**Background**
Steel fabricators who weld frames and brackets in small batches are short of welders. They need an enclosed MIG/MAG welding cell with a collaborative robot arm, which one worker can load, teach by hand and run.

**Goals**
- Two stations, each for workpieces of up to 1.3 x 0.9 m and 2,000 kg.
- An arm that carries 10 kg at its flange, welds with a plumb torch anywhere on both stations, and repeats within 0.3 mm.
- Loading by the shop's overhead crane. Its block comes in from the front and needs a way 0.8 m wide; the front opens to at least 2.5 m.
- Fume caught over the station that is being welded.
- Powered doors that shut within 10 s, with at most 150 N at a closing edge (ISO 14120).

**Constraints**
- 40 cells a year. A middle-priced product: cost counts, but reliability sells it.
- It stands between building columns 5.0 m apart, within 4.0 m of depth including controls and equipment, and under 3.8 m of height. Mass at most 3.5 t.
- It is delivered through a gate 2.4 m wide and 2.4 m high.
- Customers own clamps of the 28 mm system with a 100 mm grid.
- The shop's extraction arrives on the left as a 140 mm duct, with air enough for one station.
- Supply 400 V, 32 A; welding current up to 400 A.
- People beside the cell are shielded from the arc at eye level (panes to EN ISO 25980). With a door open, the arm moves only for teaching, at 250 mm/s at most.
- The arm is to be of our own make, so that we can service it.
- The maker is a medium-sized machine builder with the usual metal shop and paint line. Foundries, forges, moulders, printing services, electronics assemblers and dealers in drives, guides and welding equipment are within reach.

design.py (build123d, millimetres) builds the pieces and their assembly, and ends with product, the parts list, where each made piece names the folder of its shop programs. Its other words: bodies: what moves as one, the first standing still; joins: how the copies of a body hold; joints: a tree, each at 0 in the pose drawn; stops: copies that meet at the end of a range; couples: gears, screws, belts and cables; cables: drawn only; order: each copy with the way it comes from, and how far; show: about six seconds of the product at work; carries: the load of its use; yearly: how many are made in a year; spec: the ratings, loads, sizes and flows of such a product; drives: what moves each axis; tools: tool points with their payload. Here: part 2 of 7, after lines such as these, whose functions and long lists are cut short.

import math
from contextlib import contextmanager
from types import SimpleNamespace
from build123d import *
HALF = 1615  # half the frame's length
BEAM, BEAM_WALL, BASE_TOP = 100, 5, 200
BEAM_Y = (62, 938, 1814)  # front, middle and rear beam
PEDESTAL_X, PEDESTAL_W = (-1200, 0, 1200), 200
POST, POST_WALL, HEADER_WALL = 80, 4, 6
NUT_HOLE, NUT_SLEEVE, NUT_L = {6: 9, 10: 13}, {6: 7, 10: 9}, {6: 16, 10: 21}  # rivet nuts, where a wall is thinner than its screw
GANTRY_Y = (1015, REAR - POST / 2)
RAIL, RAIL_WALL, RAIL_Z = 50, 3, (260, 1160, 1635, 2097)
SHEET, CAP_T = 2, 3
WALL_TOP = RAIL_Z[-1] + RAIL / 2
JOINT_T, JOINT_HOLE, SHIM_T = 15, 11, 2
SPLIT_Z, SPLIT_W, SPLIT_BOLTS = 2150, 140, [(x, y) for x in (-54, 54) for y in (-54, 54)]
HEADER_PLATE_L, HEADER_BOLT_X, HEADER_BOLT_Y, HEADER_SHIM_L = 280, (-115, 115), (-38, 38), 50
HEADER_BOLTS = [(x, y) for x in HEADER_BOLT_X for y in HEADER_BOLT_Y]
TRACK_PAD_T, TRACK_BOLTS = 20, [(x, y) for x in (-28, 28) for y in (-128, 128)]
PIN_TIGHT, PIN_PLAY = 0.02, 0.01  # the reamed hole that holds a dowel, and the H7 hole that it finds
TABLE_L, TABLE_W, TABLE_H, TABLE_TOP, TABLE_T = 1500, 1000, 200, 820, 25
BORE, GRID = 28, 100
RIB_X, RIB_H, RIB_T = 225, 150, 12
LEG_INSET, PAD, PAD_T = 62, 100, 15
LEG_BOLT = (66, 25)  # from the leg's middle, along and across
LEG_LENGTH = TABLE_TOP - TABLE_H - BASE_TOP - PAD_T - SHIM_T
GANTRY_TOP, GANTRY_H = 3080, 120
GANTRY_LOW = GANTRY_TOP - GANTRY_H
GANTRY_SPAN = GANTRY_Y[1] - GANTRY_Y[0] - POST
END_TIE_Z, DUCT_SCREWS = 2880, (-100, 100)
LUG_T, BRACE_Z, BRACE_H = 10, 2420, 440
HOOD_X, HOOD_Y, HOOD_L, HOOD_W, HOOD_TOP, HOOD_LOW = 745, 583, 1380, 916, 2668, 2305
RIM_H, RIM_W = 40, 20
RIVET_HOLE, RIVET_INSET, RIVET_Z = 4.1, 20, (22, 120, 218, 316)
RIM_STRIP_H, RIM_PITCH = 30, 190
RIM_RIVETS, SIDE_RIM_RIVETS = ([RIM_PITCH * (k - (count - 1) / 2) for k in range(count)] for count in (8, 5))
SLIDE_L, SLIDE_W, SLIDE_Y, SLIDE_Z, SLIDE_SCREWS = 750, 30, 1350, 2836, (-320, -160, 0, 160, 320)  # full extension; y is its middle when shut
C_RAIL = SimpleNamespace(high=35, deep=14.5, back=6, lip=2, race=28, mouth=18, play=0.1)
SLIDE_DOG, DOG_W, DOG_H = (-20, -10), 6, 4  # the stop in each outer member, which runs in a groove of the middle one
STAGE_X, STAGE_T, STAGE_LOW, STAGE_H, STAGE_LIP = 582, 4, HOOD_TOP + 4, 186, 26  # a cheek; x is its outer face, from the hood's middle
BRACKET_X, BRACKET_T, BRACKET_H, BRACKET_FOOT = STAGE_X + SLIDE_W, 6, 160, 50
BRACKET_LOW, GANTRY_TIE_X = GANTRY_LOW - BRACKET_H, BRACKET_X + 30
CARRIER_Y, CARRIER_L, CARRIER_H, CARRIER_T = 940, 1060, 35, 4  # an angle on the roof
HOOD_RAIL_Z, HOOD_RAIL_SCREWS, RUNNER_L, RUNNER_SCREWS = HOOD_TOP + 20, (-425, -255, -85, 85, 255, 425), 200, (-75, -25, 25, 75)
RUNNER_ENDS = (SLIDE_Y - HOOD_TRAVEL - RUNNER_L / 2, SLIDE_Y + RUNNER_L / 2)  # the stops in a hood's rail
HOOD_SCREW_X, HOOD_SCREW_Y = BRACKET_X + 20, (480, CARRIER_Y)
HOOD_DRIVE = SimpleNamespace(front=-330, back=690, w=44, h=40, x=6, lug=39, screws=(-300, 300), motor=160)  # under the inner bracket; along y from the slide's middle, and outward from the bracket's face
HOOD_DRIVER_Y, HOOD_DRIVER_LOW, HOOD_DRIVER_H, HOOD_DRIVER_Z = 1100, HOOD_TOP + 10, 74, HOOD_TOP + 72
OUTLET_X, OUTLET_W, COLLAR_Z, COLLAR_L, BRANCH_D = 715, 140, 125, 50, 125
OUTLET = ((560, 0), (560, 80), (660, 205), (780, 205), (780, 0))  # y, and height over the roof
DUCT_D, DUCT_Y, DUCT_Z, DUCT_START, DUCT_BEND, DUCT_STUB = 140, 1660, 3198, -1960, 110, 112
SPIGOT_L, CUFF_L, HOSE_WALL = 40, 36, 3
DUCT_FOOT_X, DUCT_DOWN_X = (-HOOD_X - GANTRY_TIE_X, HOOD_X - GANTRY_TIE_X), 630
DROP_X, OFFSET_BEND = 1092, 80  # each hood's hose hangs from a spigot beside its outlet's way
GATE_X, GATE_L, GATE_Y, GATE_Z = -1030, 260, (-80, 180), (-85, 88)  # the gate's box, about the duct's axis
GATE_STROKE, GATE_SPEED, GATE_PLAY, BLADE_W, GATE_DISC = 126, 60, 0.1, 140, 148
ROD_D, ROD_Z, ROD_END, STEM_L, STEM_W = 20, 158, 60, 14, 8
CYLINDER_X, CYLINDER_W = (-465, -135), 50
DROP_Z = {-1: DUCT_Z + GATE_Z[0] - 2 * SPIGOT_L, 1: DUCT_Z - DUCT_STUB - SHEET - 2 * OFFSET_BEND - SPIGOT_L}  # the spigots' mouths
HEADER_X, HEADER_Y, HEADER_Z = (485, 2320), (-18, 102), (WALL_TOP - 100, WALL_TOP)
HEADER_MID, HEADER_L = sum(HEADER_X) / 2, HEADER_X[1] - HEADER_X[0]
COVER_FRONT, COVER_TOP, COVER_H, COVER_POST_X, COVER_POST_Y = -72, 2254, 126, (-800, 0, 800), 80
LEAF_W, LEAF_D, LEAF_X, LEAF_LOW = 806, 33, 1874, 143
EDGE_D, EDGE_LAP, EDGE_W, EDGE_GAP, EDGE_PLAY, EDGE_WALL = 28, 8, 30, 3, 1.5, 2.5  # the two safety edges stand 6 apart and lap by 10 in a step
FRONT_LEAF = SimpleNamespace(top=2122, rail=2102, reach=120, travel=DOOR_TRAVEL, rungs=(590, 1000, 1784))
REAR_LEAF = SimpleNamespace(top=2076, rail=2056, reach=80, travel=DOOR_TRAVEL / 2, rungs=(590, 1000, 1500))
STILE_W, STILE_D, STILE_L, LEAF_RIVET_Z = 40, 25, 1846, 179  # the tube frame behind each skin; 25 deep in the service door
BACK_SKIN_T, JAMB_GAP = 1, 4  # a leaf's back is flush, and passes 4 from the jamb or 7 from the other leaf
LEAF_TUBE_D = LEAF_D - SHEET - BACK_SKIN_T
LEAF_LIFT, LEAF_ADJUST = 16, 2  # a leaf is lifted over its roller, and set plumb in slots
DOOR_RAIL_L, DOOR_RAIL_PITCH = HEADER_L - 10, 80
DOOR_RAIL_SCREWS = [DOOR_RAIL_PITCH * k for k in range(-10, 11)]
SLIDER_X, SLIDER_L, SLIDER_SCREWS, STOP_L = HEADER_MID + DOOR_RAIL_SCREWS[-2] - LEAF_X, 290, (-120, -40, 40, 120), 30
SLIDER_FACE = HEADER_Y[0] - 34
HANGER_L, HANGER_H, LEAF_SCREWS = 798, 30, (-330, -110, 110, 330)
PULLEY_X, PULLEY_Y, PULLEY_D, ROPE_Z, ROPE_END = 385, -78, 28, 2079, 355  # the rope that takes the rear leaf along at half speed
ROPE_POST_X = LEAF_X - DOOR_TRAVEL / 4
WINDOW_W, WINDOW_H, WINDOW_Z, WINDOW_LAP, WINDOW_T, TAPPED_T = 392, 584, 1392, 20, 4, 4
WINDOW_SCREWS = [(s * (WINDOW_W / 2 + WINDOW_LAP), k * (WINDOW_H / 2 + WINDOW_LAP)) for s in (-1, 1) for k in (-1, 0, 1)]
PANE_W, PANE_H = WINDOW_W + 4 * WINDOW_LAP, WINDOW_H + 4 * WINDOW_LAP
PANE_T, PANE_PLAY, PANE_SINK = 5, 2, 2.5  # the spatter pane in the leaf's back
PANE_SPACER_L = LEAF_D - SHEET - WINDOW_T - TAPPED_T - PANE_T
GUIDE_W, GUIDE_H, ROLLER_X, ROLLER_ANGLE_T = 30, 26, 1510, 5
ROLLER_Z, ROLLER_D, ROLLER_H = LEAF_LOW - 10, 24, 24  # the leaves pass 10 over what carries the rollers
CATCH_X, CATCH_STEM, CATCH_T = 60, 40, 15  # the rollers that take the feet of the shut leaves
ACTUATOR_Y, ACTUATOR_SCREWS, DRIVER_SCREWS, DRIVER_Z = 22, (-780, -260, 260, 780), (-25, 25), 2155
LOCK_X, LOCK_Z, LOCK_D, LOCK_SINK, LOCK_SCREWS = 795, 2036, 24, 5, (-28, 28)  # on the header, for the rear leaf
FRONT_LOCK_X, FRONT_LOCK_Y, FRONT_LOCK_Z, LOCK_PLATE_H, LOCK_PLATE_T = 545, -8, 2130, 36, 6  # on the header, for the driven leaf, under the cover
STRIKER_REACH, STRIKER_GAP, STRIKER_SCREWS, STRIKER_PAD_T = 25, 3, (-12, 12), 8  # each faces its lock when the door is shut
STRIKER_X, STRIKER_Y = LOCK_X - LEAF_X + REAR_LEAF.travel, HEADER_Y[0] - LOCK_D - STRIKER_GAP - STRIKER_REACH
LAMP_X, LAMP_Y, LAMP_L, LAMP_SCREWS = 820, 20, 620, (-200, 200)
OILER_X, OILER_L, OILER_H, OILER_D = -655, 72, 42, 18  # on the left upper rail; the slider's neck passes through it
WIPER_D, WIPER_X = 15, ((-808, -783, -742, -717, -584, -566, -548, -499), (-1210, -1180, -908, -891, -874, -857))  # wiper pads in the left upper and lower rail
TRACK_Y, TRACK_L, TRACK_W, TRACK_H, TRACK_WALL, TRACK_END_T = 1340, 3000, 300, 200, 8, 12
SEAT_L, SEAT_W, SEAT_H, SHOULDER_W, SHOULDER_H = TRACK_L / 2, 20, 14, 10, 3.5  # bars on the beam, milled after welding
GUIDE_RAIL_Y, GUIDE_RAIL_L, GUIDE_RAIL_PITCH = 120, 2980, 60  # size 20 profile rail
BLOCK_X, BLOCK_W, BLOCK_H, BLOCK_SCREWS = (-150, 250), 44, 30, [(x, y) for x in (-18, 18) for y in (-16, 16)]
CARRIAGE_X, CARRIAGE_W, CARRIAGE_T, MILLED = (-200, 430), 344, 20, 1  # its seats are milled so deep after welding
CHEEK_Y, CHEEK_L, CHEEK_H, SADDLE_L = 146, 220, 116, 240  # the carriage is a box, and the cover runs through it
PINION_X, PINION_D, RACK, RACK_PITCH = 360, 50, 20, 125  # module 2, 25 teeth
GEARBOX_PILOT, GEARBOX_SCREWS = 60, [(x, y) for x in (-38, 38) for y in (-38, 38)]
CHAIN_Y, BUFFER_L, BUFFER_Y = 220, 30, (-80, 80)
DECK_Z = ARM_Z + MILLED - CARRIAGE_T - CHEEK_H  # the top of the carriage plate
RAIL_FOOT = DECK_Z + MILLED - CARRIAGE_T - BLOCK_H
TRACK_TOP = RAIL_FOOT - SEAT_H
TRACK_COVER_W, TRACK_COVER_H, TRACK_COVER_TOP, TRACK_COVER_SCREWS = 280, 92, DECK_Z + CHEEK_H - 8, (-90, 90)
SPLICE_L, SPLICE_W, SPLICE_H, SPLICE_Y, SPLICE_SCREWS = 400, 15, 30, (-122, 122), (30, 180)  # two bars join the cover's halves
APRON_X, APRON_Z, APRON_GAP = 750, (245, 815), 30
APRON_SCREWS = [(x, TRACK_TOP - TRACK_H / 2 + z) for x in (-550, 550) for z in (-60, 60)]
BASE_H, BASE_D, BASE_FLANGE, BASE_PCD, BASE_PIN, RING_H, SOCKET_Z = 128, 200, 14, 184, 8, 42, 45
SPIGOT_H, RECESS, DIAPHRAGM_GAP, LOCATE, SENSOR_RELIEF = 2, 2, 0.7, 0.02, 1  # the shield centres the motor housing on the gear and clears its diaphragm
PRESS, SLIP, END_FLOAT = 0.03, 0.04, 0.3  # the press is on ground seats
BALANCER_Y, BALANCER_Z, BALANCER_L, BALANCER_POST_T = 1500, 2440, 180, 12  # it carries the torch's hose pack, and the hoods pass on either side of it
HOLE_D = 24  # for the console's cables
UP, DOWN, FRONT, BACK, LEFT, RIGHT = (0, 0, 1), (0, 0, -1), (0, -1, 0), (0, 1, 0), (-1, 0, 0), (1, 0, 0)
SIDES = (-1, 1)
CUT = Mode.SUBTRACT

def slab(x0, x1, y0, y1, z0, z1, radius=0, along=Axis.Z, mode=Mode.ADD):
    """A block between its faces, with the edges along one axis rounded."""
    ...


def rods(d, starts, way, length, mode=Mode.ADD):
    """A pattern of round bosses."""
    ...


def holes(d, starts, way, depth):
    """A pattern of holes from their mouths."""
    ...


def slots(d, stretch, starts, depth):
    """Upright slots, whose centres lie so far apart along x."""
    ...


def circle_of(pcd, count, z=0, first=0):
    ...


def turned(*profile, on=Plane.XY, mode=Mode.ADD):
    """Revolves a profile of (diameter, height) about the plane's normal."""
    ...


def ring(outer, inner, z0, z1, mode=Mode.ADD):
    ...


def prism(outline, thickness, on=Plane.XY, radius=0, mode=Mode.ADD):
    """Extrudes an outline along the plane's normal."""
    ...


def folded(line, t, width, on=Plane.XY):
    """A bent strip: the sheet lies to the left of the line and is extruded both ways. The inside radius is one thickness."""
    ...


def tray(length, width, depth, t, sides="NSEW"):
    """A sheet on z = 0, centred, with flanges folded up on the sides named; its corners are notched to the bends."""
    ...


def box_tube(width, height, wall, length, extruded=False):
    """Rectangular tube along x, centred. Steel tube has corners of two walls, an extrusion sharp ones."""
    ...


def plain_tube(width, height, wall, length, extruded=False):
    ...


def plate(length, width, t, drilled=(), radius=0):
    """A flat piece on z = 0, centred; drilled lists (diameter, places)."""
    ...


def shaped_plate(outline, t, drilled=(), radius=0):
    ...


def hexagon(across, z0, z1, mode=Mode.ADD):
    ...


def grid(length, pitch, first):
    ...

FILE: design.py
def table_side(length, span, blank=0):
    """Three staggered rows at half the grid, measured down from the table's face; the middle row is left blank near the centre."""
    high = TABLE_H - TABLE_T
    rows = (grid(span, GRID / 2, GRID / 2), [x for x in grid(span, GRID, GRID) if abs(x) > blank - 1], grid(span, GRID, GRID / 2))
    return plate(length, high, TABLE_T, [(BORE, [(x, high / 2 + TABLE_T - (k + 1) * GRID / 2) for k, row in enumerate(rows) for x in row])])


def make_table_side():
    return table_side(TABLE_L, TABLE_L, blank=GRID)


def make_table_end():
    return table_side(TABLE_W - 2 * TABLE_T, TABLE_W)


RETURN_AT = (300, -40)  # where the welding current goes back


def make_table_rib():
    return plate(TABLE_W - 2 * TABLE_T, RIB_H, RIB_T, [(10, [RETURN_AT])])


def make_return_socket():
    with BuildPart() as socket:
        turned((0, -12), (10, -12), (10, 0), (30, 0), (30, 45), (24, 60), (0, 60))
    return socket.part


def make_leg_pad():
    return plate(PAD, PAD, PAD_T)


def make_table_leg():
    return plain_tube(POST, POST, POST_WALL, LEG_LENGTH)


def make_leg_plate(t=PAD_T):
    outline = [(-56, -50), (90, -50), (90, 50), (-56, 50)]
    return shaped_plate(outline, t, [(12, [(LEG_BOLT[0], s * LEG_BOLT[1]) for s in SIDES])], radius=8)


def make_leg_shim():
    """Its thickness is picked for each leg, until both tables lie level in one plane."""
    return make_leg_plate(SHIM_T)


def make_table_bolt():
    """A fitted bolt of the 28 mm system, for two walls of 25."""
    grip = 2 * TABLE_T - 1
    with BuildPart() as bolt:
        turned((0, -grip - 19), (16, -grip - 19), (16, -grip), (BORE - 2, -grip), (BORE - SLIP, 1 - grip), (BORE - SLIP, 0), (40, 0), (40, 12), (36, 14), (0, 14))
        hexagon(14, 4, 14, CUT)
    return bolt.part


def make_table_nut():
    with BuildPart() as nut:
        ring(40, 16, 0, 5)
        hexagon(24, 5, 16)
        holes(16, [(0, 0, 0)], UP, 16)
    return nut.part


# ================================================================ gantry, hoods and duct
def make_gantry_leg():
    return plain_tube(POST, POST, POST_WALL, GANTRY_LOW - SPLIT_Z - JOINT_T)


def make_gantry_flange():
    return plate(SPLIT_W, SPLIT_W, JOINT_T, [(10, SPLIT_BOLTS)], radius=10)


def make_gantry_beam():
    with BuildPart() as beam:
        box_tube(POST, GANTRY_H, POST_WALL, 2 * HALF)
        holes(8, [(0, 0, -GANTRY_H / 2)], UP, POST_WALL)  # vent
    return beam.part


DUCT_NUTS = [(DUCT_Y - sum(GANTRY_Y) / 2 + y, 0, GANTRY_H / 2) for y in DUCT_SCREWS]
CARRIER_NUTS = [(k * (CARRIER_Y - HOOD_SCREW_Y[0]), HOOD_SCREW_X - BRACKET_X, 0) for k in (-1, 0, 1)]


def make_gantry_tie():
    with BuildPart() as tie:
        box_tube(POST, GANTRY_H, POST_WALL, GANTRY_SPAN)
        holes(NUT_HOLE[6], DUCT_NUTS, DOWN, POST_WALL)
    return tie.part


def make_end_tie():
    return plain_tube(POST - 20, POST, POST_WALL, GANTRY_SPAN)


def make_gantry_cap():
    return plate(POST - 4, GANTRY_H - 4, CAP_T, radius=6)


def make_lifting_lug():
    """A diagonal corner brace that ends in an eye; the origin is the gantry's upper outer corner."""
    outline = [(-80, -305), (-15, -305), (-15, -190), (-280, 75), (-347, 75), (-347, -38)]
    return shaped_plate(outline, LUG_T, [(50, [(-305, 35)])], radius=12)


def make_cross_brace():
    x, y, bar = GANTRY_SPAN / 2 + 50, BRACE_H / 2, 50
    notch = bar / 2 * x / (y - bar / 2)
    quarter = [(notch, 0), (x, y - bar), (x, y), (0, bar / 2)]
    half = quarter + [(-u, v) for u, v in quarter[-2::-1]]
    return shaped_plate(half + [(u, -v) for u, v in half[-2:0:-1]], 6, radius=4)


def make_hood_bracket():
    """Hangs under z = 0 with its face on y = 0; its foot points to +y, away from the slide, and is tapped for a hood's drive."""
    with BuildPart() as bracket:
        folded([(0, 0), (0, -BRACKET_H), (BRACKET_FOOT, -BRACKET_H)], BRACKET_T, SLIDE_L, Plane.YZ)
        holes(7, [(x, 0, SLIDE_Z - GANTRY_LOW) for x in SLIDE_SCREWS], BACK, BRACKET_T)
        holes(6, [(x, HOOD_DRIVE.lug, -BRACKET_H) for x in HOOD_DRIVE.screws], UP, BRACKET_T)
    return bracket.part


def make_bracket_rib():
    """The origin is the bracket's inner corner."""
    high = BRACKET_H - BRACKET_T
    return shaped_plate([(8, 0), (36, 0), (56, 70), (56, high), (0, high), (0, 8)], BRACKET_T)


def c_rail(length, screws):
    """Along x; its back lies on y = 0 and is tapped, and it opens to -y."""
    c, half = C_RAIL, length / 2
    slab(-half, half, -c.deep, 0, -c.high / 2, c.high / 2, 1.5, Axis.X)
    slab(-half, half, c.lip - c.deep, -c.back, -c.race / 2, c.race / 2, mode=CUT)
    slab(-half, half, -c.deep, -c.back, -c.mouth / 2, c.mouth / 2, mode=CUT)
    holes(6, [(x, 0, 0) for x in screws], FRONT, c.back)


def c_runner(length):
    """What runs in such a rail; its balls and their cage are drawn as one with it"""
    c, half = C_RAIL, length / 2
    slab(-half, half, c.lip - c.deep + c.play, -c.back - 1, c.play - c.race / 2, c.race / 2 - c.play)
    slab(-half, half, -SLIDE_W / 2 - 1, -c.back - 1, 1 - c.mouth / 2, c.mouth / 2 - 1)


def make_slide_rail():
    """Either outer member of a telescopic slide."""
    with BuildPart() as rail:
        c_rail(SLIDE_L, SLIDE_SCREWS)
        slab(*SLIDE_DOG, -C_RAIL.back - DOG_H, -C_RAIL.back, -DOG_W / 2, DOG_W / 2)
    return rail.part


FACING_RAIL = Pos(0, -SLIDE_W, 0) * Rot(0, 0, 180)


def make_slide_beam():
    """The middle member; each of its grooves gives half the stroke."""
    with BuildPart() as beam:
        c_runner(SLIDE_L)
        slab(SLIDE_DOG[0], SLIDE_DOG[1] + SLIDE_L / 2, -C_RAIL.back - DOG_H - 0.5, -C_RAIL.back, -DOG_W / 2 - 0.5, DOG_W / 2 + 0.5, mode=CUT)
        add(FACING_RAIL * beam.part)
    return beam.part


def make_hood_rail():
    with BuildPart() as rail:
        c_rail(CARRIER_L, HOOD_RAIL_SCREWS)
        for side, y in zip(SIDES, RUNNER_ENDS):
            slab(*sorted((y - CARRIER_Y, side * CARRIER_L / 2)), C_RAIL.lip - C_RAIL.deep, -C_RAIL.back, -C_RAIL.race / 2, C_RAIL.race / 2)
    return rail.part


RUNNER_TAPS = [(x, -SLIDE_W, 0) for x in RUNNER_SCREWS]


def make_hood_runner():
    with BuildPart() as runner:
        c_runner(RUNNER_L)
        slab(-RUNNER_L / 2, RUNNER_L / 2, -SLIDE_W, -C_RAIL.deep - 1, -C_RAIL.race / 2, C_RAIL.race / 2, 1.5, Axis.X)
        holes(6, RUNNER_TAPS, BACK, 12)
    return runner.part


def make_hood_cheek():
    """The floating stage. Its outer face lies on z = 0, with +y up and the flanges toward the hood's middle."""
    middle = STAGE_LOW + STAGE_H / 2
    with BuildPart() as cheek:
        tray(SLIDE_L, STAGE_H, STAGE_LIP, STAGE_T, "NEW")
        holes(7, [(x, SLIDE_Z - middle, 0) for x in SLIDE_SCREWS] + [(x, HOOD_RAIL_Z - middle, 0) for x in RUNNER_SCREWS], UP, STAGE_T)
    return cheek.part


def make_hood_gusset():
    return shaped_plate([(0, 0), (86, 0), (86, 25), (42, STAGE_H), (0, STAGE_H)], STAGE_T, [(30, [(58, 34)])], radius=3)


def make_hood_carrier():
    """An angle with its corner on the x axis, drilled for either hand."""
    h, t = CARRIER_H, CARRIER_T
    with BuildPart() as carrier:
        prism([(0, 0), (h, 0), (h, t), (t, t), (t, h), (0, h)], CARRIER_L, Plane.YZ.offset(-CARRIER_L / 2))
        holes(7, [(x, 0, HOOD_RAIL_Z - HOOD_TOP) for x in HOOD_RAIL_SCREWS], BACK, t)
        holes(NUT_HOLE[6], CARRIER_NUTS, UP, t)
    return carrier.part


def make_hood_driver():
    return plate(80, HOOD_DRIVER_H, CARRIER_T, [(7, [(x, HOOD_DRIVER_Z - HOOD_DRIVER_LOW - HOOD_DRIVER_H / 2) for x in DRIVER_SCREWS])], radius=3)


def hood_actuator(side):
    """A belt axis that hangs under z = 0, with two slotted clamps toward the cell's middle and its gear motor at the +x end; the carriage runs underneath."""
    a = HOOD_DRIVE
    lug = a.lug - a.x
    with BuildPart() as axis:
        slab(a.front, a.back, -a.w / 2, a.w / 2, -a.h, 0, 3, Axis.X)
        slab(a.front + 25, a.back - 85, -8, 8, -a.h, 10 - a.h, mode=CUT)
        rods(56, [(a.back, 0, -a.h / 2)], RIGHT, a.motor)
        for x in a.screws:
            slab(x - 20, x + 20, *sorted((0, side * (lug + 9))), -4, 0)
        slots(6.6, 4, [(x, side * lug, -4) for x in a.screws], 4)
    return axis.part


def make_left_hood_actuator():
    return hood_actuator(-1)


def make_right_hood_actuator():
    return hood_actuator(1)


HOOD_CARRIAGE_TAPS = [(x, -HOOD_DRIVE.x + CARRIER_T, HOOD_DRIVER_Z - BRACKET_LOW) for x in DRIVER_SCREWS]


def make_hood_carriage():
    """The driver lies against its +y side."""
    under, (_, face, z) = -HOOD_DRIVE.h - 0.2, HOOD_CARRIAGE_TAPS[0]
    with BuildPart() as carriage:
        slab(-50, 50, -7.8, 7.8, under, under + 10)
        slab(-50, 50, -18, 18, under - 5, under)
        slab(-50, 50, -18, face, z - 10, under)
        holes(6, HOOD_CARRIAGE_TAPS, FRONT, 12)
    return carriage.part


BALANCER_TAP, BALANCER_TAP_DEPTH = (0, BALANCER_Z, BALANCER_POST_T / 2), 18


def make_balancer_post():
    """Hangs between the two inner gantry ties; drawn in the cell's (x, z)."""
    x = HOOD_X - GANTRY_TIE_X - POST / 2
    half = [(20, BALANCER_Z), (20, GANTRY_LOW - 40), (x, GANTRY_LOW + 15), (x, GANTRY_TOP - 15)]
    with BuildPart() as post:
        prism(half + [(-u, v) for u, v in half[::-1]], BALANCER_POST_T, radius=4)
        holes(6, [BALANCER_TAP], BACK, BALANCER_TAP_DEPTH)
    return post.part


HOOD_WALL_H = HOOD_TOP - SHEET - HOOD_LOW


def make_hood_roof():
    """Turned over, it serves the other hood."""
    with BuildPart() as roof:
        slab(-HOOD_L / 2, HOOD_L / 2, -HOOD_W / 2, HOOD_W / 2, 0, SHEET)
        x = OUTLET_X - HOOD_X
        slab(x - OUTLET_W / 2 + 10, x + OUTLET_W / 2 - 10, OUTLET[0][0] + 12 - HOOD_Y, OUTLET[-1][0] - 12 - HOOD_Y, 0, SHEET, 10, mode=CUT)
        holes(7, [(s * HOOD_SCREW_X, y - HOOD_Y, 0) for s in SIDES for y in HOOD_SCREW_Y], UP, SHEET)
    return roof.part


def make_hood_face():
    return plate(HOOD_L, HOOD_WALL_H, SHEET, [(RIVET_HOLE, [(s * (HOOD_L / 2 - RIVET_INSET), z - HOOD_WALL_H / 2) for s in SIDES for z in RIVET_Z])])


def make_hood_side():
    width = HOOD_W - 2 * SHEET
    with BuildPart() as side:
        tray(width, HOOD_WALL_H, 2 * RIVET_INSET, SHEET, "EW")
        holes(RIVET_HOLE, [(-width / 2, z - HOOD_WALL_H / 2, RIVET_INSET) for z in RIVET_Z], RIGHT, width)
    return side.part


def hood_rim(length, rivets):
    with BuildPart() as rim:
        box_tube(RIM_W, RIM_H, SHEET, length, extruded=True)
        holes(RIVET_HOLE, [(x, -RIM_W / 2, 0) for x in rivets], BACK, SHEET)
    return rim.part


def make_long_rim():
    return hood_rim(HOOD_L, RIM_RIVETS)


def make_short_rim():
    return hood_rim(HOOD_W - 2 * RIM_W, SIDE_RIM_RIVETS)


def make_rim_strip():
    return plate(HOOD_L, RIM_STRIP_H, SHEET, [(RIVET_HOLE, [(x, 0) for x in RIM_RIVETS])])


def make_side_strip():
    return plate(HOOD_W, RIM_STRIP_H, SHEET, [(RIVET_HOLE, [(x, 0) for x in SIDE_RIM_RIVETS])])


def make_hood_baffle():
    """Keeps sparks out of the duct, and spreads the draught to the hood's edges."""
    with BuildPart() as baffle:
        Box(1000, HOOD_W - 2 * RIM_W, SHEET, align=(Align.CENTER, Align.CENTER, Align.MIN))
        with BuildSketch():
            with GridLocations(240, HOOD_W - 160, 4, 2):
                SlotOverall(200, 40)
        extrude(amount=SHEET, mode=CUT)
    return baffle.part


def make_outlet_wrap():
    with BuildPart() as wrap:
        folded(OUTLET[::-1], SHEET, OUTLET_W - 2 * SHEET)
        holes(BRANCH_D - 8, [(OUTLET[-1][0], COLLAR_Z, 0)], LEFT, SHEET)
    return wrap.part


def make_outlet_cheek():
    return shaped_plate(OUTLET, SHEET)


def make_outlet_collar():
    with BuildPart() as collar:
        ring(BRANCH_D, BRANCH_D - 2 * SHEET, 0, COLLAR_L)
    return collar.part


def pipe(d, wall, path, mode=Mode.ADD):
    with BuildSketch(Plane(path @ 0, z_dir=path % 0), mode=Mode.PRIVATE) as section:
        Circle(d / 2)
        if wall:
            Circle(d / 2 - wall, mode=CUT)
    sweep(section.sketch.faces(), path, mode=mode)


def make_duct():
    """From the gate to the bend. The origin lies on its axis, at the middle of the cell."""
    with BuildPart() as duct:
        with BuildLine(mode=Mode.PRIVATE) as run:
            FilletPolyline((GATE_X + GATE_L / 2, 0, 0), (DUCT_DOWN_X, 0, 0), (DUCT_DOWN_X, 0, -DUCT_STUB), radius=DUCT_BEND)
        pipe(DUCT_D, 1, run.wire())
        turned((DUCT_D, 0), (DUCT_D, -SHEET), (BRANCH_D - 2, -SHEET), (BRANCH_D - 2, 0), on=Plane((DUCT_DOWN_X, 0, -DUCT_STUB)))
    return duct.part


def make_duct_end():
    """From the gate to the shop's extraction, with a bead for its hose."""
    length = GATE_X - GATE_L / 2 - DUCT_START
    with BuildPart() as duct:
        turned((DUCT_D - 2, 0), (DUCT_D + 6, 0), (DUCT_D + 6, 10), (DUCT_D, 14), (DUCT_D, length), (DUCT_D - 2, length), on=Plane((DUCT_START, 0, 0), z_dir=RIGHT))
    return duct.part


def make_duct_offset():
    """Between the gantry's beams, over the way of the right hood's outlet."""
    top = -DUCT_STUB - SHEET
    level = top - OFFSET_BEND - 2
    with BuildPart() as offset:
        with BuildLine(mode=Mode.PRIVATE) as run:
            FilletPolyline((DUCT_DOWN_X, 0, top), (DUCT_DOWN_X, 0, level), (DROP_X, 0, level), (DROP_X, 0, DROP_Z[1] - DUCT_Z), radius=OFFSET_BEND)
        pipe(BRANCH_D, 1, run.wire())
    return offset.part


GATE_END, GATE_FLOOR, COVER_STRIP_W = GATE_L / 2 - SHEET, GATE_Z[0] + SHEET, 24


def make_duct_gate():
    """A tee box: the left hood comes in through its floor, the right hood through its right end. Its lid has a slot for the blade's stem, and carries the cylinder."""
    (front, back), (low, top), half, drop = GATE_Y, GATE_Z, GATE_L / 2, -DROP_X - GATE_X
    with BuildPart() as gate:
        slab(-half, half, front, back, low, top)
        rods(DUCT_D - 2, [(-half - SPIGOT_L, 0, 0)], RIGHT, GATE_L + 2 * SPIGOT_L)
        rods(BRANCH_D, [(drop, 0, low)], DOWN, 2 * SPIGOT_L)
        slab(-GATE_END, GATE_END, front + SHEET, back - SHEET, GATE_FLOOR, top - SHEET, mode=CUT)
        holes(DUCT_D - 4, [(-half - SPIGOT_L, 0, 0)], RIGHT, GATE_L + 2 * SPIGOT_L)
        holes(BRANCH_D - 4, [(drop, 0, GATE_FLOOR)], DOWN, 2 * SPIGOT_L + SHEET)
        for side in SIDES:  # the blade's guides
            edge, over = side * (BLADE_W / 2 + 2 * GATE_PLAY), GATE_FLOOR + SHEET + 2 * GATE_PLAY
            slab(-GATE_END, GATE_END, *sorted((edge, edge + side * 4)), GATE_FLOOR, over)
            slab(-GATE_END, GATE_END, edge - 4, edge + 4, over, over + SHEET)
        slab(ROD_END - GATE_STROKE - 1, ROD_END + STEM_L + 1, -STEM_W / 2 - 0.5, STEM_W / 2 + 0.5, top - SHEET, top, mode=CUT)
        slab(CYLINDER_X[1], CYLINDER_X[1] + 10, -30, 30, top, ROD_Z + CYLINDER_W / 2)
        slab(CYLINDER_X[1], CYLINDER_X[1] + 10, -COVER_STRIP_W / 2 - 1, COVER_STRIP_W / 2 + 1, top, top + SHEET + 1, mode=CUT)
        holes(ROD_D + 4, [(CYLINDER_X[1], 0, ROD_Z)], RIGHT, 10)
    return gate.part


def make_gate_blade():
    """With the rod out, its disc shuts the right hood off; with the rod in, its sole shuts the left; between, both draw. A strip on its stem keeps the lid's slot covered."""
    sole, lid = GATE_FLOOR + GATE_PLAY, GATE_Z[1] + GATE_PLAY
    with BuildPart() as blade:
        slab(GATE_STROKE - GATE_END, GATE_END, -BLADE_W / 2, BLADE_W / 2, sole, sole + SHEET)
        rods(GATE_DISC, [(GATE_END, 0, 0)], LEFT, SHEET)
        slab(GATE_END - SHEET, GATE_END, -50, 50, sole, 0)
        slab(ROD_END, ROD_END + STEM_L, -STEM_W / 2, STEM_W / 2, sole, ROD_Z)
        slab(ROD_END, GATE_END, -SHEET / 2, SHEET / 2, sole, GATE_DISC / 2 - 10)
        rods(ROD_D + 8, [(ROD_END, 0, ROD_Z)], RIGHT, STEM_L)
        slab(ROD_END - GATE_STROKE - 8, ROD_END + STEM_L + GATE_STROKE + 8, -COVER_STRIP_W / 2, COVER_STRIP_W / 2, lid, lid + SHEET)
        holes(12, [(ROD_END, 0, ROD_Z)], RIGHT, STEM_L)
    return blade.part


ROD_AXIS, PISTON_X = Plane((0, 0, ROD_Z), z_dir=RIGHT), (CYLINDER_X[1] - 70, CYLINDER_X[1] - 40)


def make_gate_cylinder():
    with BuildPart() as cylinder:
        slab(*CYLINDER_X, -CYLINDER_W / 2, CYLINDER_W / 2, ROD_Z - CYLINDER_W / 2, ROD_Z + CYLINDER_W / 2, 6, Axis.X)
        rear, front = PISTON_X[0] - GATE_STROKE - 2, PISTON_X[1] + 2
        turned((0, rear), (32.2, rear), (32.2, front), (ROD_D + 0.1, front), (ROD_D + 0.1, CYLINDER_X[1]), (0, CYLINDER_X[1]), on=ROD_AXIS, mode=CUT)
    return cylinder.part


def make_gate_rod():
    """Its shoulder and nut grip the eye of the blade's stem."""
    nut = ROD_END + STEM_L
    with BuildPart() as rod:
        turned((0, PISTON_X[0]), (32, PISTON_X[0]), (32, PISTON_X[1]), (ROD_D, PISTON_X[1]), (ROD_D, ROD_END), (12, ROD_END), (12, nut), (ROD_D, nut), (ROD_D, nut + 7), (0, nut + 7), on=ROD_AXIS)
    return rod.part


def make_duct_foot():
    low = GANTRY_TOP - DUCT_Z
    with BuildPart() as foot:
        rods(DUCT_D + 6, [(-12, 0, 0)], RIGHT, 24)
        slab(-12, 12, -20, 20, low, 0)
        slab(-15, 15, DUCT_SCREWS[0] - 18, DUCT_SCREWS[1] + 18, low, low + 4)
        holes(DUCT_D + 0.1, [(-12, 0, 0)], RIGHT, 24)
        slab(-12, 12, -DUCT_D, DUCT_D, -30, DUCT_D, mode=CUT)
        holes(6.6, [(0, y, low) for y in DUCT_SCREWS], UP, 4)
    return foot.part


def make_hose_cuff():
    """The end of a fume hose, with its worm-drive clip."""
    with BuildPart() as cuff:
        ring(BRANCH_D + 2 * HOSE_WALL, BRANCH_D, -CUFF_L, 0)
        ring(BRANCH_D + 2 * HOSE_WALL + 2, BRANCH_D, -CUFF_L / 2 - 6, -CUFF_L / 2 + 6)
    return cuff.part


# ================================================================ headers and doors
def header_beam(side):
    """Centred; x is measured outward from the cell's middle on either side."""
    y0, z0, wide, high = sum(HEADER_Y) / 2, sum(HEADER_Z) / 2, HEADER_Y[1] - HEADER_Y[0], HEADER_Z[1] - HEADER_Z[0]
    with BuildPart() as beam:
        box_tube(wide, high, HEADER_WALL, HEADER_L)
        holes(5, [(x, -wide / 2, leaf.rail - z0) for leaf in (FRONT_LEAF, REAR_LEAF) for x in DOOR_RAIL_SCREWS], BACK, HEADER_WALL)
        holes(6, [(side * (ROPE_POST_X - HEADER_MID), -wide / 2, ROPE_Z - 1 - z0)], BACK, HEADER_WALL)
        holes(4, [(side * (LOCK_X - HEADER_MID) + x, -wide / 2, LOCK_Z - z0) for x in LOCK_SCREWS], BACK, HEADER_WALL)
        holes(6, [(x, ACTUATOR_Y + 32 - y0, high / 2) for x in ACTUATOR_SCREWS] + [(x, COVER_POST_Y - y0, high / 2) for x in COVER_POST_X], DOWN, HEADER_WALL)
        holes(5, [(side * (LAMP_X - HEADER_MID) + x, LAMP_Y + 22 - y0, -high / 2) for x in LAMP_SCREWS], UP, HEADER_WALL)
    return beam.part


def make_left_header():
    return header_beam(-1)


def make_right_header():
    return header_beam(1)


def make_header_cap():
    return plate(HEADER_Y[1] - HEADER_Y[0] - 4, HEADER_Z[1] - HEADER_Z[0] - 4, CAP_T, radius=10)

def make_header_plate():
    return plate(HEADER_PLATE_L, HEADER_Y[1] - HEADER_Y[0], JOINT_T, [(10, HEADER_BOLTS)], radius=5)


def make_header_shim():
    """One under each pair of bolts; their thicknesses are picked until the shut leaves hang plumb. A tenth moves a leaf's foot by 0.8."""
    return plate(HEADER_SHIM_L, HEADER_Y[1] - HEADER_Y[0], SHIM_T, [(JOINT_HOLE, [(0, y) for y in HEADER_BOLT_Y])], radius=5)


def make_lock_plate():
    return plate(80, LOCK_PLATE_H, LOCK_PLATE_T, [(4, [(x, FRONT_LOCK_Z - WALL_TOP - LOCK_PLATE_H / 2) for x in LOCK_SCREWS])])


COVER_W, COVER_MID = HEADER_Y[1] - COVER_FRONT, (HEADER_Y[1] + COVER_FRONT) / 2


COVER_LEAD = (400, 2205)  # x outward from the header's middle, z


def make_header_cover():
    """Drawn upside down."""
    with BuildPart() as cover:
        tray(HEADER_L + 2 * CAP_T, COVER_W, COVER_H, SHEET)
        holes(7, [(x, COVER_MID - COVER_POST_Y, 0) for x in COVER_POST_X], UP, SHEET)
        holes(HOLE_D, [(s * COVER_LEAD[0], -COVER_W / 2, COVER_TOP - COVER_LEAD[1]) for s in SIDES], BACK, SHEET)  # for the cables, on either hand
    return cover.part


STILE_LOW, LEAF_RAIL_L = LEAF_LOW + GUIDE_H, LEAF_W - 2 * (SHEET + STILE_W)
LEAF_RAIL_Z = (STILE_LOW + STILE_W / 2, STILE_LOW + STILE_L - STILE_W / 2)
EDGE_LOW = STILE_LOW + 2


def leaf_shell(leaf, window=False):
    """The skin lies on z = 0, with +y up and the flanges toward the cell."""
    middle = (leaf.top + LEAF_LOW) / 2
    with BuildPart() as shell:
        tray(LEAF_W, leaf.top - LEAF_LOW, LEAF_D, SHEET, "NEW")
        with BuildSketch(mode=Mode.PRIVATE) as eyes:
            with Locations(*[(x, leaf.rail - middle) for x in LEAF_SCREWS]):
                SlotCenterToCenter(2 * LEAF_ADJUST, 6.6, rotation=90)
        extrude(eyes.sketch.faces(), SHEET, mode=CUT)
        if window:
            y = WINDOW_Z - middle
            slab(-WINDOW_W / 2, WINDOW_W / 2, y - WINDOW_H / 2, y + WINDOW_H / 2, 0, SHEET, 3, mode=CUT)
            holes(4.5, [(u, y + v, 0) for u, v in WINDOW_SCREWS], UP, SHEET)
            holes(RIVET_HOLE, [(x, LEAF_RIVET_Z - middle, 0) for x in LEAF_SCREWS], UP, SHEET)
            for x in (-LEAF_W / 2, LEAF_W / 2 - 2 * SHEET):  # the catch roller's way into the guide
                slab(x, x + 2 * SHEET, LEAF_LOW - middle, EDGE_LOW - middle, 0, LEAF_D, mode=CUT)
    return shell.part


def make_front_leaf():
    return leaf_shell(FRONT_LEAF, window=True)


def make_rear_leaf():
    return leaf_shell(REAR_LEAF)


def back_skin(leaf, window=False):
    """Closes a leaf flush with its flanges, so that no edge sweeps past the jamb or the other leaf; stitch welded, and drawn in the cell's z."""
    half, top = LEAF_W / 2 - SHEET, leaf.rail - HANGER_H / 2 - LEAF_LIFT - 2
    with BuildPart() as skin:
        slab(-half, half, LEAF_RAIL_Z[0], top, 0, BACK_SKIN_T)
        if window:
            x, y = PANE_W / 2 + PANE_PLAY, PANE_H / 2 + PANE_PLAY
            slab(-x, x, WINDOW_Z - y, WINDOW_Z + y, 0, BACK_SKIN_T, 5 + PANE_PLAY, mode=CUT)
    return skin.part


def make_front_leaf_back():
    return back_skin(FRONT_LEAF, window=True)


def make_rear_leaf_back():
    return back_skin(REAR_LEAF)


def make_leaf_stile():
    return plain_tube(LEAF_TUBE_D, STILE_W, SHEET, STILE_L)


def make_leaf_rail():
    return plain_tube(LEAF_TUBE_D, STILE_W, SHEET, LEAF_RAIL_L)


def make_foot_rail():
    """The lowest rail of a front leaf, to which the skin is riveted."""
    with BuildPart() as rail:
        box_tube(LEAF_TUBE_D, STILE_W, SHEET, LEAF_RAIL_L)
        holes(RIVET_HOLE, [(x, -LEAF_TUBE_D / 2, LEAF_RIVET_Z - LEAF_RAIL_Z[0]) for x in LEAF_SCREWS], BACK, SHEET)
    return rail.part


def make_window():
    return plate(PANE_W, PANE_H, WINDOW_T, [(6, WINDOW_SCREWS)], radius=5)


def make_window_frame():
    with BuildPart() as frame:
        add(plate(PANE_W, PANE_H, TAPPED_T, [(4.5, WINDOW_SCREWS)], radius=5))
        slab(-WINDOW_W / 2, WINDOW_W / 2, -WINDOW_H / 2, WINDOW_H / 2, 0, TAPPED_T, 3, mode=CUT)
    return frame.part


def make_pane_spacer():
    with BuildPart() as post:
        hexagon(7, 0, PANE_SPACER_L)
        holes(4, [(0, 0, 0)], UP, PANE_SPACER_L)
    return post.part


def make_spatter_pane():
    """Behind the window, flush in the leaf's back, with its screws sunk."""
    with BuildPart() as pane:
        add(plate(PANE_W, PANE_H, PANE_T, [(5, WINDOW_SCREWS)], radius=5))
        holes(9, [(x, y, 0) for x, y in WINDOW_SCREWS], UP, PANE_SINK)
    return pane.part


def make_leaf_guide():
    """A channel in the foot of each leaf, which runs over a roller."""
    with BuildPart() as guide:
        tray(LEAF_W - 10, GUIDE_W, GUIDE_H, SHEET, "NS")
    return guide.part


def hanger_nuts(leaf, sides=SIDES):
    """For the leaf, and for the pulleys and the lock's striker or for the rope's clamp."""
    y = leaf.reach / 2 - SLIDER_FACE
    nuts = {FRONT: [(x, -leaf.reach / 2, 0) for x in LEAF_SCREWS]}
    if leaf is FRONT_LEAF:
        return {**nuts, DOWN: [(s * ROPE_END, y + PULLEY_Y - PULLEY_D / 2, -HANGER_H / 2) for s in sides]}
    return {**nuts, UP: [(s * PULLEY_X, y + PULLEY_Y, HANGER_H / 2) for s in SIDES], DOWN: [(s * STRIKER_X + x, y + STRIKER_Y, -HANGER_H / 2) for s in sides for x in STRIKER_SCREWS]}


def hanger(leaf):
    """Its +y wall is screwed to the slider through holes in the -y wall, which carries the leaf. It is drilled for either hand."""
    places = [s * SLIDER_X + x for s in SIDES for x in SLIDER_SCREWS]
    with BuildPart() as tube:
        box_tube(leaf.reach, HANGER_H, RAIL_WALL, HANGER_L)
        holes(9, [(x, leaf.reach / 2, 0) for x in places], FRONT, RAIL_WALL)
        holes(15, [(x, -leaf.reach / 2, 0) for x in places], BACK, RAIL_WALL)
        for way, nuts in hanger_nuts(leaf).items():
            holes(NUT_HOLE[6], nuts, -Vector(way), RAIL_WALL)
    return tube.part


def make_front_hanger():
    return hanger(FRONT_LEAF)


def make_rear_hanger():
    return hanger(REAR_LEAF)


def make_rope_pulley():
    groove = ROPE_Z - REAR_LEAF.rail - HANGER_H / 2
    with BuildPart() as pulley:
        turned((0, -14), (6, -14), (6, 0), (14, 0), (14, groove - 3), (PULLEY_D + 2, groove - 3), (PULLEY_D + 2, groove - 2), (PULLEY_D - 2.4, groove - 1), (PULLEY_D - 2.4, groove + 1),
               (PULLEY_D + 2, groove + 2), (PULLEY_D + 2, groove + 3), (0, groove + 3))
    return pulley.part


def rope_anchor(length, stud):
    with BuildPart() as anchor:
        turned((0, -stud), (6, -stud), (6, 0), (9, 0), (9, length), (0, length))
    return anchor.part


def make_rope_nipple():
    return rope_anchor(FRONT_LEAF.rail - HANGER_H / 2 - ROPE_Z + 2, 14)


def make_rope_post():
    return rope_anchor(HEADER_Y[0] - PULLEY_Y - PULLEY_D / 2 + 4, 8)


DRIVER_H, DRIVER_T = 55, 4


def make_door_driver():
    return plate(80, DRIVER_H, DRIVER_T, [(6.6, [(x, DRIVER_Z - FRONT_LEAF.rail - (HANGER_H + DRIVER_H) / 2) for x in DRIVER_SCREWS])])


def make_striker_pad():
    return plate(40, 16, STRIKER_PAD_T, [(6, [(x, 0) for x in STRIKER_SCREWS])])


def leaf_face(leaf):
    return SLIDER_FACE - leaf.reach - SHEET


def guide_y(leaf):
    return leaf_face(leaf) + SHEET + GUIDE_W / 2


ROLLER_ARM_L = BEAM_Y[0] - BEAM / 2 - guide_y(REAR_LEAF) + 11


def make_roller_arm():
    return plate(ROLLER_ARM_L, 50, 8, [(6, [(11 - ROLLER_ARM_L / 2, 0)])])


def make_catch_bracket():
    """Between the sills; drawn in the cell's (x, y)."""
    y = guide_y(FRONT_LEAF)
    half = [(CATCH_X + 12, y - 11), (CATCH_X + 12, y + 11), (CATCH_STEM / 2, y + 30), (CATCH_STEM / 2, BEAM_Y[0] - BEAM / 2)]
    return shaped_plate(half + [(-x, v) for x, v in half[::-1]], CATCH_T, [(6, [(s * CATCH_X, y) for s in SIDES])], radius=3)


def make_roller_angle():
    """On the rear leaf, for the roller that guides the front leaf."""
    reach = guide_y(FRONT_LEAF) - leaf_face(REAR_LEAF)
    with BuildPart() as angle:
        folded([(reach - 14, -ROLLER_ANGLE_T), (0, -ROLLER_ANGLE_T), (0, STILE_LOW - ROLLER_Z)], ROLLER_ANGLE_T, 40)
        holes(6, [(reach, 0, 0)], FRONT, ROLLER_ANGLE_T)
    return angle.part


def make_door_rail():
    """A C-rail along x; its back lies on y = 0."""
    with BuildPart() as rail:
        slab(-DOOR_RAIL_L / 2, DOOR_RAIL_L / 2, -13, 0, -14, 14, 2, Axis.X)
        slab(-DOOR_RAIL_L / 2, DOOR_RAIL_L / 2, -11, -3, -11, 11, mode=CUT)
        slab(-DOOR_RAIL_L / 2, DOOR_RAIL_L / 2, -13, -11, -8, 8, mode=CUT)
        holes(5.5, [(x, 0, 0) for x in DOOR_RAIL_SCREWS], FRONT, 3)
    return rail.part


def rail_runner(length):
    slab(-length / 2, length / 2, -10.9, -6.5, -10.9, 10.9)
    slab(-length / 2, length / 2, -14, -10, -7.8, 7.8)


def make_door_slider():
    face = SLIDER_FACE - HEADER_Y[0]
    with BuildPart() as slider:
        rail_runner(SLIDER_L)
        slab(-SLIDER_L / 2, SLIDER_L / 2, face, -14, -7.8, 7.8)
        slab(-SLIDER_L / 2, SLIDER_L / 2, face, -OILER_D - 1, -13, 13)
        holes(8, [(x, face, 0) for x in SLIDER_SCREWS], BACK, 14)
        holes(10.5, [(k * DOOR_RAIL_PITCH, face, 0) for k in (-1, 0, 1)], BACK, -face)  # to reach the rail's screws
    return slider.part


def make_rail_stop():
    with BuildPart() as stop:
        rail_runner(STOP_L)
        slab(-STOP_L / 2, STOP_L / 2, -24, -13, -12, 12, 3, Axis.Y)
        holes(10.5, [(0, -24, 0)], BACK, 24)
    return stop.part


def make_oiler_tank():
    """One of two, clipped over the rail's flanges."""
    with BuildPart() as tank:
        slab(-OILER_L / 2, OILER_L / 2, -OILER_D, 0, -OILER_H / 2, OILER_H / 2, 12, Axis.Y)
        slab(-OILER_L, OILER_L, -OILER_D, 0, -OILER_H, 8.5, mode=CUT)
        slab(-OILER_L, OILER_L, -13, 0, 0, 14, mode=CUT)
    return tank.part


def make_oiler_wick():
    """On the rail's floor between the tanks, round one of its screws."""
    with BuildPart() as wick:
        slab(-OILER_L / 2, OILER_L / 2, -6, -3, -10.5, 10.5)
        holes(11, [(min((x - HEADER_MID - OILER_X for x in DOOR_RAIL_SCREWS), key=abs), -3, 0)], FRONT, 3)
    return wick.part


def make_rail_wiper():
    with BuildPart() as pad:
        turned((4, 3), (WIPER_D, 3), (WIPER_D, 5), (WIPER_D - 2, 6), (4, 6), on=Plane.XZ)
    return pad.part


def make_end_buffer():
    with BuildPart() as buffer:
        turned((0, 0), (36, 0), (36, 20), (26, 32), (0, 32))
    return buffer.part


def make_door_actuator():
    """A belt axis with its gear motor, standing on z = 0; the carriage runs on its -y side."""
    half = DOOR_RAIL_L / 2
    with BuildPart() as axis:
        slab(-half + 4, half - 4, -22, 22, 0, 60, 3, Axis.X)
        slab(-half + 4, half - 4, 20, 42, 0, 4)
        slab(-half + 30, half - 30, -22, -12, 22, 38, mode=CUT)
        rods(56, [(-half + 70, 0, 92)], RIGHT, 190)
        slab(-half + 4, -half + 70, -22, 30, 60, 120, 4, Axis.X)
        slots(6.6, 6, [(x, 32, 0) for x in ACTUATOR_SCREWS], 4)
    return axis.part


DRIVER_Y = SLIDER_FACE - 7 - ACTUATOR_Y


def make_actuator_carriage():
    with BuildPart() as carriage:
        slab(-50, 50, DRIVER_Y, -22.2, 10, 52)
        slab(-50, 50, -23, -12.2, 22.2, 37.8)
        holes(6, [(x, DRIVER_Y, DRIVER_Z - WALL_TOP) for x in DRIVER_SCREWS], BACK, 14)
    return carriage.part


COVER_POST_H = COVER_TOP - SHEET - WALL_TOP


def spacer(length):
    with BuildPart() as post:
        hexagon(10, 0, length)
        rods(6, [(0, 0, 0)], DOWN, 8)
        holes(6, [(0, 0, length)], DOWN, 14)
    return post.part


def make_cover_post():
    return spacer(COVER_POST_H)


def make_guide_roller():
    with BuildPart() as roller:
        turned((0, -8), (6, -8), (6, 0), (14, 0), (14, ROLLER_H - 11), (ROLLER_D, ROLLER_H - 11), (ROLLER_D, ROLLER_H), (0, ROLLER_H))
    return roller.part


def make_safety_edge():
    """Hollow; its back lies on x = 0. From its creep a door stops in 9 mm: 3 to switch, 2.4 of signal delay, 3.4 of braking. The steps give half their depth, 10 and 18."""
    def section(inset):
        low, high, y, step = EDGE_D - EDGE_LAP - inset, EDGE_D + EDGE_LAP - inset, EDGE_W / 2 - inset, -EDGE_PLAY - inset
        return [(inset, -y), (high, -y), (high, step), (low, step), (low, y), (inset, y)]

    length = FRONT_LEAF.top - 2 * SHEET - EDGE_LOW
    with BuildPart() as edge:
        prism(section(0), length, radius=2)
        prism(section(EDGE_WALL), length, radius=1, mode=CUT)
    return edge.part


def make_rear_edge():
    """On a rear leaf's outer end, for the way open; its back lies on x = 0. That end stops in 12 mm: 3 to switch, 2.4 of signal delay, 6.8 of braking. The edge gives half its depth, 14."""
    length, y = REAR_LEAF.top - 2 * SHEET - EDGE_LOW, EDGE_W / 2
    with BuildPart() as edge:
        slab(0, EDGE_D, -y, y, 0, length, 2)
        slab(EDGE_WALL, EDGE_D - EDGE_WALL, EDGE_WALL - y, y - EDGE_WALL, 0, length, mode=CUT)
    return edge.part


def make_door_lock():
    with BuildPart() as lock:
        slab(-38, 38, -LOCK_D, 0, -24, 5, 3, Axis.Y)
        holes(4.5, [(x, 0, 0) for x in LOCK_SCREWS], FRONT, LOCK_D)
        holes(8, [(x, -LOCK_D, 0) for x in LOCK_SCREWS], BACK, LOCK_SINK)  # the striker passes over the screws' heads
    return lock.part


def make_lock_striker():
    """Hangs under z = 0; the lock's 8 mm bolt enters its hole."""
    with BuildPart() as striker:
        slab(-20, 20, -7, STRIKER_REACH, -6, 0)
        slab(-20, 20, STRIKER_REACH - 12, STRIKER_REACH, -21, 0)
        holes(12, [(0, STRIKER_REACH, -12)], FRONT, 12)
        holes(6.6, [(x, 0, 0) for x in STRIKER_SCREWS], DOWN, 6)
    return striker.part


def make_work_lamp():
    """Hangs under z = 0."""
    with BuildPart() as lamp:
        turned((0, -LAMP_L / 2), (26, -LAMP_L / 2), (26, 50 - LAMP_L / 2), (20, 50 - LAMP_L / 2), (20, LAMP_L / 2 - 50), (26, LAMP_L / 2 - 50), (26, LAMP_L / 2), (0, LAMP_L / 2), on=Plane((0, 0, -23), z_dir=RIGHT))
        for x in LAMP_SCREWS:
            slab(x - 8, x + 8, -4, 4, -20, 0)
            slab(x - 8, x + 8, -4, 30, -3, 0)
        holes(5.5, [(x, 22, 0) for x in LAMP_SCREWS], DOWN, 3)
    return lamp.part


# ================================================================ track
PEDESTAL_LOW = BASE_TOP + TRACK_PAD_T + SHIM_T + JOINT_T
GUIDE_RAIL_SCREWS, RACK_SCREWS = (grid(TRACK_L, pitch, pitch / 2) for pitch in (GUIDE_RAIL_PITCH, RACK_PITCH))
SEAT_TAP, END_TAP = 11, 14


def make_track_pad():
    return plate(BEAM, TRACK_W, TRACK_PAD_T, [(10, TRACK_BOLTS)], radius=5)


def make_track_foot(t=JOINT_T):
    return plate(BEAM, TRACK_W, t, [(JOINT_HOLE, TRACK_BOLTS)], radius=5)


def make_track_shim():
    """Its thickness is picked for each foot, so that the bolts don't twist the machined beam."""
    return make_track_foot(SHIM_T)


def make_track_pedestal():
    return plain_tube(PEDESTAL_W, BEAM - 20, BEAM_WALL, TRACK_TOP - TRACK_H - PEDESTAL_LOW)


def make_track_beam():
    with BuildPart() as beam:
        box_tube(TRACK_W, TRACK_H, TRACK_WALL, TRACK_L)
        holes(6, [(s * APRON_X + x, -TRACK_W / 2, z - TRACK_TOP + TRACK_H / 2) for s in SIDES for x, z in APRON_SCREWS], BACK, TRACK_WALL)
    return beam.part


def seat_screws(pitch):
    return [(x, 0, SEAT_H) for x in grid(SEAT_L, pitch, pitch / 2)]


def track_seat(m, pitch):
    """All seats and their reference shoulders are milled and tapped in one setting of the welded beam."""
    with BuildPart() as seat:
        slab(-SEAT_L / 2, SEAT_L / 2, -SEAT_W / 2, SEAT_W / 2 + SHOULDER_W, 0, SEAT_H + SHOULDER_H)
        slab(-SEAT_L / 2, SEAT_L / 2, -SEAT_W / 2, SEAT_W / 2, SEAT_H, SEAT_H + SHOULDER_H, mode=CUT)
        holes(m, seat_screws(pitch), DOWN, SEAT_TAP)
    return seat.part


def make_rail_seat():
    return track_seat(5, GUIDE_RAIL_PITCH)


def make_rack_seat():
    return track_seat(6, RACK_PITCH)


BUFFER_Z, END_TOP = DECK_Z - CARRIAGE_T / 2 - TRACK_TOP, TRACK_COVER_TOP - SHEET - TRACK_TOP
END_SCREWS = [(y, END_TOP, TRACK_END_T / 2) for y in TRACK_COVER_SCREWS]


def make_track_end():
    """It carries two buffers and the cover's end; the origin is the middle of the beam's top."""
    y = TRACK_COVER_W / 2 - 2 * SHEET
    half = [(TRACK_W / 2, -TRACK_H), (TRACK_W / 2, 0), (y, 30), (y, END_TOP)]
    with BuildPart() as end:
        add(shaped_plate(half + [(-u, v) for u, v in half[::-1]], TRACK_END_T, [(8, [(u, BUFFER_Z) for u in BUFFER_Y])], radius=8))
        holes(6, END_SCREWS, FRONT, END_TAP)
    return end.part


TRACK_COVER_L = TRACK_L / 2 + TRACK_END_T + 2
TRACK_COVER_HOLES = [((TRACK_L + TRACK_END_T - TRACK_COVER_L) / 2, y, 0) for y in TRACK_COVER_SCREWS]
SPLICE_HOLES = [(x - TRACK_COVER_L / 2, y, 0) for x in SPLICE_SCREWS for y in SPLICE_Y]
SPLICE_TAPS = [(s * x, 0, SPLICE_H / 2) for s in SIDES for x in SPLICE_SCREWS]


def make_track_cover():
    """One of two halves, drawn upside down; each lifts off inside the cell while the carriage stands over the other.
    With the apron before it, no straight line leads from a seam to the rails, the rack or the drive."""
    with BuildPart() as cover:
        tray(TRACK_COVER_L, TRACK_COVER_W, TRACK_COVER_H, SHEET, "NS")
        holes(7, TRACK_COVER_HOLES + SPLICE_HOLES, UP, SHEET)
    return cover.part


def make_splice_bar():
    with BuildPart() as bar:
        Box(SPLICE_L, SPLICE_W, SPLICE_H)
        holes(6, SPLICE_TAPS, DOWN, END_TAP)
    return bar.part


TROUGH_L, TROUGH_W, TROUGH_H = 1200, 120, 60


def make_chain_trough():
    with BuildPart() as trough:
        tray(TROUGH_L, TROUGH_W, TROUGH_H, SHEET, "NS")
    return trough.part


def make_track_apron():
    high = APRON_Z[1] - APRON_Z[0]
    with BuildPart() as apron:
        tray(2 * APRON_X - 4, high, 25, SHEET, "NS")
        holes(7, [(x, z - sum(APRON_Z) / 2, 0) for x, z in APRON_SCREWS], UP, SHEET)
    return apron.part


def make_apron_post():
    return spacer(APRON_GAP)


BASE_SCREWS, BASE_PINS = circle_of(BASE_PCD, 4, first=45), circle_of(BASE_PCD, 2)
BLOCK_HOLES = [(x + u, s * GUIDE_RAIL_Y + v) for x in BLOCK_X for s in SIDES for u, v in BLOCK_SCREWS]
BLOCK_SEAT = (GUIDE_RAIL_Y - BLOCK_W / 2, GUIDE_RAIL_Y + BLOCK_W / 2 + 4)  # the blocks lie against the inner shoulders
DECK_HOLDS, SADDLE_HOLDS = [(x, y) for x in (-170, 150, 290) for y in (-70, 70)], [(x, y) for x in (-100, 100) for y in (-115, 115)]  # holes that hold them on the mill
ARM_SEAT, CABLE_POCKET, POCKET_DEPTH = BASE_D + 4, 110, 3


def make_carriage_plate(blank=False):
    """The origin lies on the arm's first axis. The blank is the plate as it is welded, before it is milled."""
    (x0, x1), y = CARRIAGE_X, CARRIAGE_W / 2
    outline = [(x0, -y), (x1, -y), (x1, y), (60, y), (60, CHAIN_Y + 50), (-60, CHAIN_Y + 50), (-60, y), (x0, y)]
    with BuildPart() as deck:
        add(shaped_plate(outline, CARRIAGE_T, [(6.6, DECK_HOLDS), (50, [(0, CHAIN_Y)]), (GEARBOX_PILOT - 3, [(PINION_X, 0)])], radius=10))
        if not blank:
            for side in SIDES:
                slab(x0, x1, *sorted(side * v for v in BLOCK_SEAT), 0, MILLED, mode=CUT)
            holes(GEARBOX_PILOT + LOCATE, [(PINION_X, 0, 0)], UP, CARRIAGE_T)
            holes(5.5, [(u, v, 0) for u, v in BLOCK_HOLES], UP, CARRIAGE_T)
            holes(6, [(PINION_X + u, v, 0) for u, v in GEARBOX_SCREWS], UP, CARRIAGE_T)
    return deck.part


def make_carriage_cheek():
    return plate(CHEEK_L, CHEEK_H, CARRIAGE_T)


def make_carriage_saddle(blank=False):
    """The arm's seat, with two dowels, and a pocket for the cables under J1."""
    seat = CARRIAGE_T - MILLED
    with BuildPart() as saddle:
        add(plate(SADDLE_L, CARRIAGE_W, CARRIAGE_T, [(6.6, SADDLE_HOLDS)], radius=10))
        if not blank:
            holes(ARM_SEAT, [(0, 0, seat)], UP, MILLED)
            holes(CABLE_POCKET, [(0, 0, seat)], DOWN, POCKET_DEPTH)
            holes(8, BASE_SCREWS, UP, seat)
            holes(BASE_PIN - PIN_TIGHT, BASE_PINS, UP, seat)
    return saddle.part


GUIDE_RAIL_SECTION = [(10, 0), (10, 6), (7, 9), (7, 11), (10, 14), (10, 17.5)]


def make_guide_rail():
    with BuildPart() as rail:
        prism(GUIDE_RAIL_SECTION + [(-y, z) for y, z in GUIDE_RAIL_SECTION[::-1]], GUIDE_RAIL_L, Plane.YZ.offset(-GUIDE_RAIL_L / 2))
        holes(6, [(x, 0, 0) for x in GUIDE_RAIL_SCREWS], UP, 9)
        holes(9.5, [(x, 0, 9) for x in GUIDE_RAIL_SCREWS], UP, 9)
    return rail.part


def make_guide_block():
    race = [(y + 0.05, z + 0.05 * (z > 17)) for y, z in GUIDE_RAIL_SECTION]
    with BuildPart() as block:
        slab(-38, 38, -BLOCK_W / 2, BLOCK_W / 2, 4.6, BLOCK_H, 1.5, Axis.X)
        prism(race + [(-y, z) for y, z in race[::-1]], 76, Plane.YZ.offset(-38), mode=CUT)
        holes(5, [(x, y, BLOCK_H) for x, y in BLOCK_SCREWS], DOWN, 8)
    return block.part


def make_rack():
    """Drawn to its pitch line, without teeth"""
    with BuildPart() as rack:
        slab(-GUIDE_RAIL_L / 2, GUIDE_RAIL_L / 2, -RACK / 2, RACK / 2, 0, RACK)
        holes(6.6, [(x, 0, 0) for x in RACK_SCREWS], UP, 13)
        holes(11, [(x, 0, 13) for x in RACK_SCREWS], UP, 7)
    return rack.part


PINION_LOW, PINION_W, PINION_HUB = RAIL_FOOT + 2 - DECK_Z, 24, 12
MOTOR_PLUG = (BLOCK_X[1] - PINION_X, 50, 8)
SET_SCREW_AT = (-18, 0, PINION_LOW + PINION_W + PINION_HUB / 2)
